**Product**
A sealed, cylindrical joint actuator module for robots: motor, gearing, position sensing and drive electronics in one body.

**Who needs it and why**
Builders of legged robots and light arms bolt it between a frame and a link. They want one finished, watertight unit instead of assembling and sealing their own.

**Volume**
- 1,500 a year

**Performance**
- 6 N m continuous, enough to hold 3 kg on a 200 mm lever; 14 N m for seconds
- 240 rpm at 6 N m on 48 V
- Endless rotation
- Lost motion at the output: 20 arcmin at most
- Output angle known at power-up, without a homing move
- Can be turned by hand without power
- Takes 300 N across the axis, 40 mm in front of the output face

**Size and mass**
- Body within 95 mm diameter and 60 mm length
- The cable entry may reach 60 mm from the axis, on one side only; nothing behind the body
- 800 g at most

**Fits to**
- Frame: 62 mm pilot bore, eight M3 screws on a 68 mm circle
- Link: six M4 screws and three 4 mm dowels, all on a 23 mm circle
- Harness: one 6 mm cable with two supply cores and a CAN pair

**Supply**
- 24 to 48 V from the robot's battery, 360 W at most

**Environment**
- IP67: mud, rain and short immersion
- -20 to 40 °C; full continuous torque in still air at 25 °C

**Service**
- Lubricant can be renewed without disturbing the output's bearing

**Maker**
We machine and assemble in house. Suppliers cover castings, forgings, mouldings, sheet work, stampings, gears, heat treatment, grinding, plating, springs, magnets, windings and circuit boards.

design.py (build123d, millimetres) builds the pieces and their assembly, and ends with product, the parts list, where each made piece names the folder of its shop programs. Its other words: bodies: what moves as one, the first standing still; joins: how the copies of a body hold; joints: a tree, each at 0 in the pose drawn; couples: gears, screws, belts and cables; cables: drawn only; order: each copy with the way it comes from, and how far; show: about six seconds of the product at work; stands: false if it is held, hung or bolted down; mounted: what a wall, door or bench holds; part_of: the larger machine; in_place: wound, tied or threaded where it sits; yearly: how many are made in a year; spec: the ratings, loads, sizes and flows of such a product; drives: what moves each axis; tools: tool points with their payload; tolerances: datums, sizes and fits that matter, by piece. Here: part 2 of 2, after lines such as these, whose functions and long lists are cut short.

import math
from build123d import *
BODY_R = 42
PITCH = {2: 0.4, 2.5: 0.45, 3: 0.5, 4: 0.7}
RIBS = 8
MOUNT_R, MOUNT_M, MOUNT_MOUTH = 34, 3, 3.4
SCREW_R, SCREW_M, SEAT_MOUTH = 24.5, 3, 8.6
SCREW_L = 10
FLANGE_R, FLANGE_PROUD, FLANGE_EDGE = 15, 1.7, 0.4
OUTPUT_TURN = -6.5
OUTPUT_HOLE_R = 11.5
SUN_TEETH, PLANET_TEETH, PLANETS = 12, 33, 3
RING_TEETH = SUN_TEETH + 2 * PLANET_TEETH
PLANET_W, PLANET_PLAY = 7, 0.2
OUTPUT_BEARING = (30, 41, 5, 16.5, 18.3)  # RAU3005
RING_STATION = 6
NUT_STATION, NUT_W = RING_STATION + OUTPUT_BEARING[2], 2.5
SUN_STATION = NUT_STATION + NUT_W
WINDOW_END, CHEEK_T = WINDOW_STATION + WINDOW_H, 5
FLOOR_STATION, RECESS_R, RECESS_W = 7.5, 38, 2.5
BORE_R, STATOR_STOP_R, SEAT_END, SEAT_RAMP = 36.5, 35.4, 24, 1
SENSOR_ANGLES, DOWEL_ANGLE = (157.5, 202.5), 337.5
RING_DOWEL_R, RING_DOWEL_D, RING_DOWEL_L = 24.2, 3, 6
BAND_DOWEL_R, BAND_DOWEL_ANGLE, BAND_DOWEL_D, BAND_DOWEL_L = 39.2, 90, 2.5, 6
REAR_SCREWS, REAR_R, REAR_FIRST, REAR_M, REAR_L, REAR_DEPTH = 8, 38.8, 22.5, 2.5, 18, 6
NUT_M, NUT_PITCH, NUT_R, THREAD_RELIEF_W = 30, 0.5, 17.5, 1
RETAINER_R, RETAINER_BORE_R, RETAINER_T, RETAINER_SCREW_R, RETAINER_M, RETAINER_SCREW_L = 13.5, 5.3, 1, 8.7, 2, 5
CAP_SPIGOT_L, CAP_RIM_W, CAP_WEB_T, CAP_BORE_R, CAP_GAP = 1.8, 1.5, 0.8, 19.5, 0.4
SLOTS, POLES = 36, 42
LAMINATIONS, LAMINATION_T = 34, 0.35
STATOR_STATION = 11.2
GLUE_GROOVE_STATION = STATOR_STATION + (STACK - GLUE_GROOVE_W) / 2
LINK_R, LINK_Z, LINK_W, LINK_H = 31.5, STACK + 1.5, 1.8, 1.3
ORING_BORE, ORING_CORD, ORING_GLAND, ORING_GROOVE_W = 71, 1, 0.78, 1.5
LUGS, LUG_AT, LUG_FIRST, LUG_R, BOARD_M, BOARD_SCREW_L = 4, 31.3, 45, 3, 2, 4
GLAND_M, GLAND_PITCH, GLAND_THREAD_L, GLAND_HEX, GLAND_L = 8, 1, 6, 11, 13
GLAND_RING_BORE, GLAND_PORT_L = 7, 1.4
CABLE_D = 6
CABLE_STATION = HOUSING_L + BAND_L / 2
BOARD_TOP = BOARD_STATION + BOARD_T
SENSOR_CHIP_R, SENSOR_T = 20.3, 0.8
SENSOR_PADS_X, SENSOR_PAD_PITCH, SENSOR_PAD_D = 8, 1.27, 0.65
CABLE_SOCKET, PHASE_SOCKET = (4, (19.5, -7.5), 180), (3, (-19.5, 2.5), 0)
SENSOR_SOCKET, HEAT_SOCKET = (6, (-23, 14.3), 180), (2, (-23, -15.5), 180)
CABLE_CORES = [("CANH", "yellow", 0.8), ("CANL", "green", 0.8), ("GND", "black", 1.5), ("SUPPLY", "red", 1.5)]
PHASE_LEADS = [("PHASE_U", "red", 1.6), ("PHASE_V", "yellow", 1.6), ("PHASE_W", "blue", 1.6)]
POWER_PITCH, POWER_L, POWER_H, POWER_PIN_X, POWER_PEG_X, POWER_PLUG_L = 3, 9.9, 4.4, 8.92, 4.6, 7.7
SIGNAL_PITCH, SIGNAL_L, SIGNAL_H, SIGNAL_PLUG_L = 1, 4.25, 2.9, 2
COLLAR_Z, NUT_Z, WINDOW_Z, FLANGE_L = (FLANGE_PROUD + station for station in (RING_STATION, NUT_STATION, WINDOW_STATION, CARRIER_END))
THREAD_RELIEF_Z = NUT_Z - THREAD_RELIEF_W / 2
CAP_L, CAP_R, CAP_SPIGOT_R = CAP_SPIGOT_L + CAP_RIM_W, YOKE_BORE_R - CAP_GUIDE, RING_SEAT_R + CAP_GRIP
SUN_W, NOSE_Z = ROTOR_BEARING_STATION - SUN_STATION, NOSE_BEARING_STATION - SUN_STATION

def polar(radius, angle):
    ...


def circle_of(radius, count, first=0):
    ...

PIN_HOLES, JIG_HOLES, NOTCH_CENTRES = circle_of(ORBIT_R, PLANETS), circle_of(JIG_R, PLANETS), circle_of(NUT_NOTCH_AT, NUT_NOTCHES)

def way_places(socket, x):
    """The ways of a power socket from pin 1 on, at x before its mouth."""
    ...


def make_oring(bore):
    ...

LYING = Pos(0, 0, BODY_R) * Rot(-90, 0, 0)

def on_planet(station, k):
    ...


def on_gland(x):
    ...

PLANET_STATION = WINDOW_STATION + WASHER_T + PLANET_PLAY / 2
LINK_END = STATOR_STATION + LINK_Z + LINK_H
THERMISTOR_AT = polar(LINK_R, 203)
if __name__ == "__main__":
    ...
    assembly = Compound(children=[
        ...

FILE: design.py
        on_gland(-GLAND_PORT_L / 2) * make_oring(GLAND_RING_BORE),  # Gland O-ring-1
    ])


# ---- The product

def copies(name, count, first=1):
    return [f"{name}-{k}" for k in range(first, first + count)]


def lead(d, colour, corners):
    """A lead inside the can through corners (x, y, station), each rounded to three diameters."""
    points = [(LYING * Pos(corner)).position for corner in corners]
    headings = [(end - start).normalized() for start, end in zip(points, points[1:])]
    way = [(points[0], headings[0])]
    for corner, before, after in zip(points[1:], headings, headings[1:]):
        leg = 3 * d * math.tan(math.radians(before.get_angle(after)) / 2)
        way += [(corner - before * leg, before), (corner + after * leg, after)]
    way.append((points[-1], headings[-1]))
    return {"d": d, "finish": f"{colour} plastic", "through": [["housing", [round(v, 2) for v in point], [round(v, 3) for v in heading]] for point, heading in way]}


def cable_core(pin):
    """From the gland over the board, and round a service loop into its plug."""
    (_, colour, d), (x, y) = CABLE_CORES[pin], way_places(CABLE_SOCKET, POWER_PLUG_L)[pin]
    gland_y, lift, loop_y, loop_x = CORE_WAYS[pin]
    return lead(d, colour, [(BODY_R, gland_y, CABLE_STATION + lift), (34, gland_y, CABLE_STATION + lift), (26, loop_y, LOOP_STATION),
                            (loop_x, loop_y, LOOP_STATION), (loop_x, y, POWER_STATION), (x, y, POWER_STATION)])


def phase_lead(pin):
    """From the winding's links straight back past the board's flat, and round a service loop into its plug."""
    (_, colour, d), (x, y) = PHASE_LEADS[pin], way_places(PHASE_SOCKET, POWER_PLUG_L)[pin]
    rise_y, loop_y, loop_x = PHASE_WAYS[pin]
    return lead(d, colour, [(-math.sqrt(LINK_R ** 2 - rise_y ** 2), rise_y, LINK_END), (RISE_X, rise_y, 33), (RISE_X, rise_y, LOOP_STATION),
                            (loop_x, loop_y, LOOP_STATION), (loop_x, y, POWER_STATION), (x, y, POWER_STATION)])


def into_signal_plug(socket, rise, way):
    (x, y), station = socket[1], BOARD_TOP + SIGNAL_H / 2
    return [(*rise, 33), (*rise, station), (x - SIGNAL_PLUG_L - 1.5, y + way, station), (x - SIGNAL_PLUG_L, y + way, station)]


def behind_stator(angle):
    rows = [(SENSOR_CHIP_R + SENSOR_PADS_X, 4.9), (31.2, 4.9), (RECESS_R - 0.9, 10.1), (RECESS_R - 0.9, 23.8), (STATOR_STOP_R, 26.2)]
    return [(*polar(r, angle), station) for r, station in rows]


FRONT, REAR, SIDE = [0, -1, 0], [0, 1, 0], [1, 0, 0]
PLANET_NAMES = [f"planet {k + 1}" for k in range(PLANETS)]
SHEETS_ON_LAND = math.ceil((GLUE_GROOVE_STATION - STATOR_STATION) / LAMINATION_T)
GLUED_SHEETS = copies("Lamination", LAMINATIONS)[SHEETS_ON_LAND:-SHEETS_ON_LAND]
POWER_STATION, LOOP_STATION, RISE_X = BOARD_TOP + POWER_H / 2, BOARD_TOP + 4.4, -32
CORE_WAYS = [(2.2, -0.7, 11.8, 2.2), (2.2, 0.4, 10.5, 3.3), (0.6, 0.3, 8.6, 4.7), (-1.4, 0.3, 6.2, 6.5)]  # y and lift in the gland, y and x of the loop
PHASE_WAYS = [(-9.4, -15, -2), (-7.5, -13, -3.9), (-5.6, -11, -5.8)]  # y at the board's edge, y and x of the loop
ALUMINIUM = {"material": "aluminium 6061-T6", "finish": "#d8dadb anodised aluminium"}
BEARING_STEEL = {"material": "bearing steel 100Cr6", "finish": "steel"}
BLACK_NYLON, WHITE_NYLON = {"material": "PA6", "finish": "black plastic"}, {"material": "PA6", "finish": "#e8e2cf plastic"}

product = {
    "name": "Sealed planetary joint actuator, 84 x 51.7, 6 N m",
    "yearly": 1500,
    "pieces": {
        "Front housing": {"folder": "front_housing", **ALUMINIUM},
        "Rear band": {"folder": "rear_band", **ALUMINIUM},
        "Rear cover": {"folder": "rear_cover", **ALUMINIUM},
        "Output flange": {"folder": "output_flange", "material": "stainless steel 420", "finish": "#d6d0bd stainless steel",
                          "threads": [{"male": True, "d": NUT_M, "pitch": NUT_PITCH, "from": [0, 0, WINDOW_Z], "to": [0, 0, THREAD_RELIEF_Z + THREAD_RELIEF_W]}]},
        "Bearing nut": {"folder": "bearing_nut", "material": "steel C45", "finish": "steel",
                        "threads": [{"male": False, "d": NUT_M, "pitch": NUT_PITCH, "from": [0, 0, 0], "to": [0, 0, NUT_W]}]},
        "Retainer": {"folder": "retainer", "material": "stainless steel 304", "finish": "stainless steel"},
        "Ring gear": {"folder": "ring_gear", "material": "alloy steel 42CrMo4", "finish": "steel"},
        "Gear cap": {"folder": "gear_cap", "material": "aluminium 6061-T6", "finish": "aluminium"},
        "Sun shaft": {"folder": "sun_shaft", "material": "case-hardening steel 16MnCr5", "finish": "steel"},
        "Planet": {"folder": "planet", "material": "case-hardening steel 16MnCr5", "finish": "steel"},
        "Thrust washer": {"folder": "thrust_washer", "material": "spring steel", "finish": "steel"},
        "Lamination": {"folder": "lamination", "material": "electrical steel M270-35A", "finish": "steel"},
        "Rotor hub": {"folder": "rotor_hub", "material": "aluminium 7075-T6", "finish": "aluminium"},
        "Rotor yoke": {"folder": "rotor_yoke", "material": "mild steel S235", "finish": "blackened steel"},
        "Thermal pad": {"folder": "thermal_pad", "material": "silicone", "finish": "#8fb3d1 rubber"},
        "Drive board": {"folder": "drive_board", "material": "FR4", "finish": "green plastic"},
        "Sensor board": {"folder": "sensor_board", "material": "FR4", "finish": "green plastic"},
        "Lip seal": {"bought": "rotary shaft seal 30x37x4 FKM", "material": "rubber FKM", "finish": "#6e352c rubber", "grams": 2.5},
        "Front screw": {"bought": "DIN 7991 M3x10 A2 countersunk socket screw, with thread sealant", "material": "stainless steel 304", "finish": "stainless steel", "grams": 0.6,
                        "threads": [{"male": True, "d": SCREW_M, "pitch": PITCH[SCREW_M], "from": [0, 0, -2], "to": [0, 0, -SCREW_L]}]},
        "Rear screw": {"bought": f"ISO4762 M{REAR_M}x{REAR_L}", "finish": "stainless steel"},
        "Retainer screw": {"bought": f"ISO4762 M{RETAINER_M}x{RETAINER_SCREW_L}", "finish": "stainless steel"},
        "Board screw": {"bought": f"ISO4762 M{BOARD_M}x{BOARD_SCREW_L}", "finish": "stainless steel"},
        "O-ring": {"bought": f"ORING {ORING_BORE}x{ORING_CORD}", "material": "rubber NBR", "finish": "black rubber"},
        "Gland O-ring": {"bought": f"ORING {GLAND_RING_BORE}x{ORING_CORD}", "material": "rubber NBR", "finish": "black rubber"},
        "Warning sign": {"bought": "hot-surface sign ISO 7010-W017, self-adhesive polyester triangle, 25 mm", "finish": "yellow plastic", "grams": 0.08},
        "Band dowel": {"bought": f"ISO2338 {BAND_DOWEL_D}x{BAND_DOWEL_L}"},
        "Ring dowel": {"bought": f"ISO2338 {RING_DOWEL_D}x{RING_DOWEL_L}"},
        "Planet pin": {"bought": "DIN 5402 needle roller 4x17.8 G2, hardened and ground", **BEARING_STEEL, "grams": 1.75},
        "Needle cage": {"bought": "needle roller and cage K4x7x7, packed with the gear grease", **BEARING_STEEL, "grams": 0.6},
        "Output bearing outer": {"bought": "crossed roller bearing RAU3005 CC0 30x41x5", **BEARING_STEEL, "grams": 14},
        "Output bearing inner": {"bought": "crossed roller bearing RAU3005 CC0 30x41x5", **BEARING_STEEL, "grams": 7},
        "Rotor bearing outer": {"bought": "ball bearing 695-ZZ 5x13x4, clearance MC5", **BEARING_STEEL, "grams": 1.6},
        "Rotor bearing inner": {"bought": "ball bearing 695-ZZ 5x13x4, clearance MC5", **BEARING_STEEL, "grams": 0.7},
        "Nose bearing outer": {"bought": "ball bearing 685-ZZ 5x11x5, clearance MC5", **BEARING_STEEL, "grams": 1.3},
        "Nose bearing inner": {"bought": "ball bearing 685-ZZ 5x11x5, clearance MC5", **BEARING_STEEL, "grams": 0.6},
        "Winding": {"bought": "enamelled copper wire 0.63, class H: motor winding 48 V, 36 coils of 16 turns in star, 3.5 A rms rated, 12 A crest at peak", "material": "copper", "finish": "copper", "grams": 56},
        "Thermistor": {"bought": "NTC thermistor 10k B3950, with leads", "finish": "black plastic", "grams": 0.02},
        "Rotor magnet": {"bought": "NdFeB N48SH arc magnet 3.9x1.5x13", "finish": "nickel", "grams": 0.56},
        "Output magnet": {"bought": "sintered NdFeB N42SH ring magnet 30x35x1.5, diametric", "finish": "nickel", "grams": 2.8},
        "Encoder magnet": {"bought": "NdFeB N35SH disc magnet 6x2, diametric", "finish": "nickel", "grams": 0.42},
        "Cable socket": {"bought": "Molex Micro-Fit 43650-0400 socket, 4 way, 8.5 A", **BLACK_NYLON, "grams": 1},
        "Cable plug": {"bought": "Molex Micro-Fit 43645-0400 keyed plug, 4 way, 8.5 A", **BLACK_NYLON, "grams": 1},
        "Phase socket": {"bought": "Molex Micro-Fit+ 215760 socket, 3 way, 13 A", **BLACK_NYLON, "grams": 0.8},
        "Phase plug": {"bought": "Molex Micro-Fit+ 215759 keyed plug, 3 way, 13 A", **BLACK_NYLON, "grams": 0.8},
        "Sensor socket": {"bought": "JST SM06B-SRSS socket, 6 way", **WHITE_NYLON, "grams": 0.15},
        "Sensor plug": {"bought": "JST SHR-06V keyed plug, 6 way", **WHITE_NYLON, "grams": 0.1},
        "Thermistor socket": {"bought": "JST SM02B-SRSS socket, 2 way", **WHITE_NYLON, "grams": 0.07},
        "Thermistor plug": {"bought": "JST SHR-02V keyed plug, 2 way", **WHITE_NYLON, "grams": 0.05},
        "Cable gland": {"bought": "cable gland M8x1 with enlarged body for 4 to 6.5 mm, nickel-plated brass, IP68", "material": "brass C360", "finish": "nickel", "grams": 7,
                        "threads": [{"male": True, "d": GLAND_M, "pitch": GLAND_PITCH, "from": [0, 0, -GLAND_PORT_L], "to": [0, 0, -GLAND_THREAD_L]}]},
    },
    "bodies": {
        "housing": ["Front housing-1"],
        "carrier": ["Output flange-1", "Bearing nut-1", "Output magnet-1", "Output bearing inner-1", "Rotor bearing outer-1", "Nose bearing outer-1", "Retainer-1",
                    *copies("Retainer screw", PLANETS), *copies("Planet pin", PLANETS), *copies("Thrust washer", 2 * PLANETS)],
        "rotor": ["Sun shaft-1", "Rotor hub-1", "Rotor yoke-1", "Encoder magnet-1", "Rotor bearing inner-1", "Nose bearing inner-1", *copies("Rotor magnet", POLES)],
        **{name: [f"Planet-{k}", f"Needle cage-{k}"] for k, name in enumerate(PLANET_NAMES, 1)},
    },
    # The nut clamps the output bearing's inner ring; its outer ring is bonded, and shut in between housing and ring gear. Nothing is shimmed.
    # One ring of each rotor bearing is pressed and the other slides, so that the rotor lifts out when the retainer's screws are undone.
    # The stator is shrunk in wet with retaining compound for 180 C, which sets in the warm housing: the seat's two lands centre it, and the bond holds it when hot.
    # Screws and nut go in with threadlocker, and the front screws with sealant under their heads; neither is listed
    "joins": [
        ["Lip seal-1", "Front housing-1", "press"], ["Ring dowel-1", "Front housing-1", "press"], ["Band dowel-1", "Front housing-1", "press"],
        ["Output bearing outer-1", "Ring gear-1", "glue"], ["Gear cap-1", "Ring gear-1", "press"],
        ["Nose bearing outer-1", "Output flange-1", "press"], ["Rotor bearing inner-1", "Sun shaft-1", "press"],
        *[[pin, "Output flange-1", "press"] for pin in copies("Planet pin", PLANETS)],
        ["Output magnet-1", "Output flange-1", "glue"], ["Encoder magnet-1", "Rotor hub-1", "glue"],
        ["Rotor hub-1", "Sun shaft-1", "press"], ["Rotor yoke-1", "Rotor hub-1", "glue"],
        *[[magnet, "Rotor yoke-1", "glue"] for magnet in copies("Rotor magnet", POLES)],
        *[[sheet, "Front housing-1", "glue" if sheet in GLUED_SHEETS else "press"] for sheet in copies("Lamination", LAMINATIONS)],
        *[[f"Lamination-{k + 1}", f"Lamination-{k}", "glue"] for k in range(1, LAMINATIONS)],
        ["Winding-1", "Lamination-1", "glue"], ["Thermistor-1", "Winding-1", "glue"],
        *[[board, "Front housing-1", "glue"] for board in copies("Sensor board", len(SENSOR_ANGLES))],
        ["Thermal pad-1", "Rear band-1", "glue"], ["Warning sign-1", "Rear cover-1", "glue"],
        *[[f"{name} socket-1", "Drive board-1", "solder"] for name in ("Cable", "Phase", "Sensor", "Thermistor")],
        *[[f"{name} plug-1", f"{name} socket-1", "snap"] for name in ("Cable", "Phase")],
        *[[f"{name} plug-1", f"{name} socket-1", "press"] for name in ("Sensor", "Thermistor")],
    ],
    "joints": [
        {"name": "output", "type": "hinge", "on": "housing", "moves": "carrier", "at": [0, RING_STATION + OUTPUT_BEARING[2] / 2, BODY_R], "axis": REAR},
        {"name": "rotor", "type": "hinge", "on": "carrier", "moves": "rotor", "at": [0, SUN_STATION + SUN_W / 2, BODY_R], "axis": REAR},
        *[{"name": name, "type": "hinge", "on": "carrier", "moves": name, "at": on_planet(PLANET_STATION + PLANET_W / 2, k).position, "axis": REAR}
          for k, name in enumerate(PLANET_NAMES)],
    ],
    # Turns are counted against the carrier: the rotor makes 6.5 on it, and so 7.5 in the housing, for one of the output.
    "couples": [
        *[{"follows": name, "drive": "output", "ratio": -RING_TEETH / PLANET_TEETH, "between": [f"Planet-{k}", "Ring gear-1"]} for k, name in enumerate(PLANET_NAMES, 1)],
        {"follows": "rotor", "drive": "planet 1", "ratio": -PLANET_TEETH / SUN_TEETH, "between": ["Sun shaft-1", "Planet-1"]},
    ],
    # The winding has 5.7 mWb and 0.37 ohm a phase: 0.18 N m for each ampere of crest. With the gears' and the seal's loss,
    # 6 N m take 4.9 A crest, and 26 V of the bridge's 27.7 at full speed; 14 N m, for seconds and up to 170 rpm, take 11.5 A.
    # Holding 6 N m makes 16 W in the warm winding, 0.6 K/W from the fins. In still air at 25 C the can settles at 68 C and the winding at 78;
    # bolted to the robot's frame, which halves the can's 2.5 K/W, at 46 and 56. The controller derates from 80 C on its board.
    "drives": [{"joint": "output", "by": ["Winding-1", "Rotor magnet-1"], "rated": 6, "peak": 14, "speed": 1440, "brake": False}],
    # The rated torque holds this load on a lever of 200 mm, and the peak is left to speed it up; the lever is the robot's, so it hangs on the flange
    "tools": [{"on": "Output flange-1", "at": [0, -FLANGE_PROUD, BODY_R], "payload_kg": 3}],
    # Rails: 48 V (down to 24, at half the speed) from the robot through the cable, held to 7.5 A, behind a 10 A fuse; 12 V, 0.1 A, from the drive board's
    # converter for its gate drivers; 3.3 V, 0.08 A, from its regulator for the controller, sensors, amplifiers and CAN.
    # Motor: the three half bridges, by the phase leads (0.75 mm2) and a 13 A plug, 3.5 A rms rated and 12 A crest at peak.
    # Rotor encoder (14 bit): on the drive board itself. Thermistor: an analogue input, by its pair.
    # Output encoder: two linear Hall sensors, 45 degrees apart, each on an analogue input by three cores. They read the ring magnet's axial field,
    # a sine of 50 mT, to 3 degrees; that tells the rotor's turn (12 would do), and the rotor's encoder gives the fine angle.
    # No brake. Braking current goes back to the robot's battery. The stop button cuts the 48 V; above 54 V, or on a CAN timeout, the bridges open,
    # and the motor, whose own 39 V at full speed stay under the link's, coasts. A reversed supply is shorted by the surge diode and blows the fuse.
    # No lead passes the rotor. The cable is threaded through band and gland before its contacts are latched into the plug.
    # The thermistor's pair and each sensor's cores are drawn as one round lead
    "cables": [
        {"d": CABLE_D, "finish": "black rubber", "through": [
            ["housing", [BODY_R, CABLE_STATION, BODY_R], SIDE], ["housing", [78, CABLE_STATION, BODY_R], [1, 0, -0.04]],
            ["housing", [113, CABLE_STATION, 35.5], [1, 0, -0.23]], ["housing", [158, CABLE_STATION, 24.5], [1, 0, -0.25]]]},
        *[cable_core(pin) for pin in range(len(CABLE_CORES))],
        *[phase_lead(pin) for pin in range(len(PHASE_LEADS))],
        lead(0.6, "white", [(*THERMISTOR_AT, LINK_END + 1), *into_signal_plug(HEAT_SOCKET, (-31.3, -12), 0)]),
        lead(1, "grey", [*behind_stator(SENSOR_ANGLES[0]), *into_signal_plug(SENSOR_SOCKET, (-31.5, 10.6), 1.5)]),
        lead(1, "grey", [*behind_stator(SENSOR_ANGLES[1]), (-33.3, -10, 28.5), (-34.8, -5, 28.5), (-34.8, 3, 28.5), *into_signal_plug(SENSOR_SOCKET, (-31.8, 9.2), -1.5)]),
    ],
    # Grease: 2.5 g of lithium-complex EP gear grease, NLGI 1, -30 to 140 C. It is spread on the crossed rollers, needles, washers and teeth before
    # the gear cap goes on, and on the seal's lip; it is renewed through the carrier's bore, with the rotor lifted out. It isn't drawn
    "order": [
        {"group": "stator", "steps": [
            {"put": ["Lamination-1"]},
            *[{"put": [sheet], "from": REAR, "travel": 5} for sheet in copies("Lamination", LAMINATIONS - 1, 2)],
            {"put": ["Winding-1"], "in_place": "wound"},
            {"put": ["Thermistor-1"], "from": REAR, "travel": 5}]},
        # The grease holds the washers on the planet's faces while it slides into its window
        *[{"group": name, "steps": [
            {"put": [f"Thrust washer-{k}"]},
            {"put": [f"Planet-{k}"], "from": REAR, "travel": 5},
            {"put": [f"Needle cage-{k}"], "from": REAR, "travel": 10},
            {"put": [f"Thrust washer-{k + PLANETS}"], "from": REAR, "travel": 5}]} for k, name in enumerate(PLANET_NAMES, 1)],
        {"group": "reducer", "steps": [
            {"put": ["Output flange-1"]},
            {"put": ["Output magnet-1"], "from": FRONT, "travel": 10},
            {"put": ["Nose bearing inner-1", "Nose bearing outer-1"], "from": REAR, "travel": 22},
            {"put": ["Output bearing inner-1", "Output bearing outer-1"], "from": REAR, "travel": 25},
            {"put": ["Bearing nut-1"], "from": REAR, "travel": 20},
            *[{"put": [f"@{name}"], "from": [x, 0, -y], "travel": 15} for name, (x, y) in zip(PLANET_NAMES, circle_of(1, PLANETS, OUTPUT_TURN))],
            {"put": copies("Planet pin", PLANETS), "from": REAR, "travel": 20},
            {"put": ["Ring gear-1"], "from": REAR, "travel": 25},
            {"put": ["Gear cap-1"], "from": REAR, "travel": 8}]},
        {"group": "rotor", "steps": [
            {"put": ["Sun shaft-1"]},
            {"put": ["Rotor bearing inner-1", "Rotor bearing outer-1"], "from": REAR, "travel": 14},
            {"put": ["Retainer-1"], "from": REAR, "travel": 10},
            {"put": ["Rotor hub-1"], "from": REAR, "travel": 10},
            {"put": ["Rotor yoke-1"], "from": FRONT, "travel": 24},
            *[{"put": copies("Rotor magnet", POLES)[first::2], "from": FRONT, "travel": 15} for first in (0, 1)],
            {"put": ["Encoder magnet-1"], "from": REAR, "travel": 8}]},
        {"group": "band", "steps": [
            {"put": ["Rear band-1"]},
            {"put": ["O-ring-1"], "from": FRONT, "travel": 5},
            {"put": ["Gland O-ring-1"], "from": SIDE, "travel": 5},
            {"put": ["Cable gland-1"], "from": SIDE, "travel": 10}]},
        {"group": "board", "steps": [
            {"put": ["Drive board-1"]},
            {"put": [f"{name} socket-1" for name in ("Cable", "Phase", "Sensor", "Thermistor")], "from": REAR, "travel": 6}]},
        {"group": "cover", "steps": [
            {"put": ["Rear cover-1"]},
            {"put": ["Warning sign-1"], "from": REAR, "travel": 5},
            {"put": ["O-ring-2"], "from": FRONT, "travel": 5}]},
        {"put": ["Front housing-1"]},
        {"put": ["Ring dowel-1", "Band dowel-1"], "from": REAR, "travel": 35},
        {"put": copies("Sensor board", len(SENSOR_ANGLES)), "from": REAR, "travel": 35},
        {"put": ["@stator"], "from": REAR, "travel": 28},
        {"put": ["@reducer"], "from": REAR, "travel": 42},
        {"put": copies("Front screw", RIBS), "from": FRONT, "travel": 14},
        {"put": ["Lip seal-1"], "from": FRONT, "travel": 8},
        {"put": ["@rotor"], "from": REAR, "travel": 28},
        {"put": copies("Retainer screw", PLANETS), "from": REAR, "travel": 16},
        {"put": ["@band"], "from": REAR, "travel": 10},
        {"put": ["Thermal pad-1"], "from": REAR, "travel": 12},
        {"put": ["@board"], "from": REAR, "travel": 14},
        {"put": copies("Board screw", LUGS), "from": REAR, "travel": 14},
        {"put": ["Sensor plug-1", "Thermistor plug-1"], "path": [[-3.3, 0, 0], [0, 10, 0]]},
        {"put": ["Cable plug-1"], "path": [[-6.3, 0, 0], [0, 10, 0]]},
        {"put": ["Phase plug-1"], "path": [[6.3, 0, 0], [0, 10, 0]]},
        {"put": ["@cover"], "from": REAR, "travel": 10},
        {"put": copies("Rear screw", REAR_SCREWS), "from": REAR, "travel": 24},
    ],
    # The planets' pins and the gear cap are tight at both ends of these bands
    "tolerances": {
        "Output flange": {"features": [{"at": [x, y, z], "size": [-0.005, 0.015]} for x, y in PIN_HOLES for z in (NUT_Z, FLANGE_L - CHEEK_T / 2)]},
        "Gear cap": {"features": [{"at": [CAP_SPIGOT_R, 0, CAP_SPIGOT_L / 2], "size": "h7"}]},
    },
    "show": [{"move": {"output": 120}, "seconds": 1.2}, {"move": {"output": -90}, "seconds": 1.6}, {"move": {"output": 360}, "seconds": 3.2, "steady": True}],
    "stands": False,
    "mounted": ["Front housing-1"],
    "part_of": "legged robot",
    "spec": {
        "grams": 600,
        "volts": 48, "watts": 360, "ip": 67,
        "mates": [["Front housing-1", f"PCD {2 * MOUNT_R}"], ["Output flange-1", f"PCD {2 * OUTPUT_HOLE_R:g}"]],
        "loads": [{"joint": "output", "newton_metres": 14}, {"on": "Output flange-1", "newtons": 300, "way": [0, 0, -1], "at": [0, -FLANGE_PROUD - 40, BODY_R]}],
    },
}
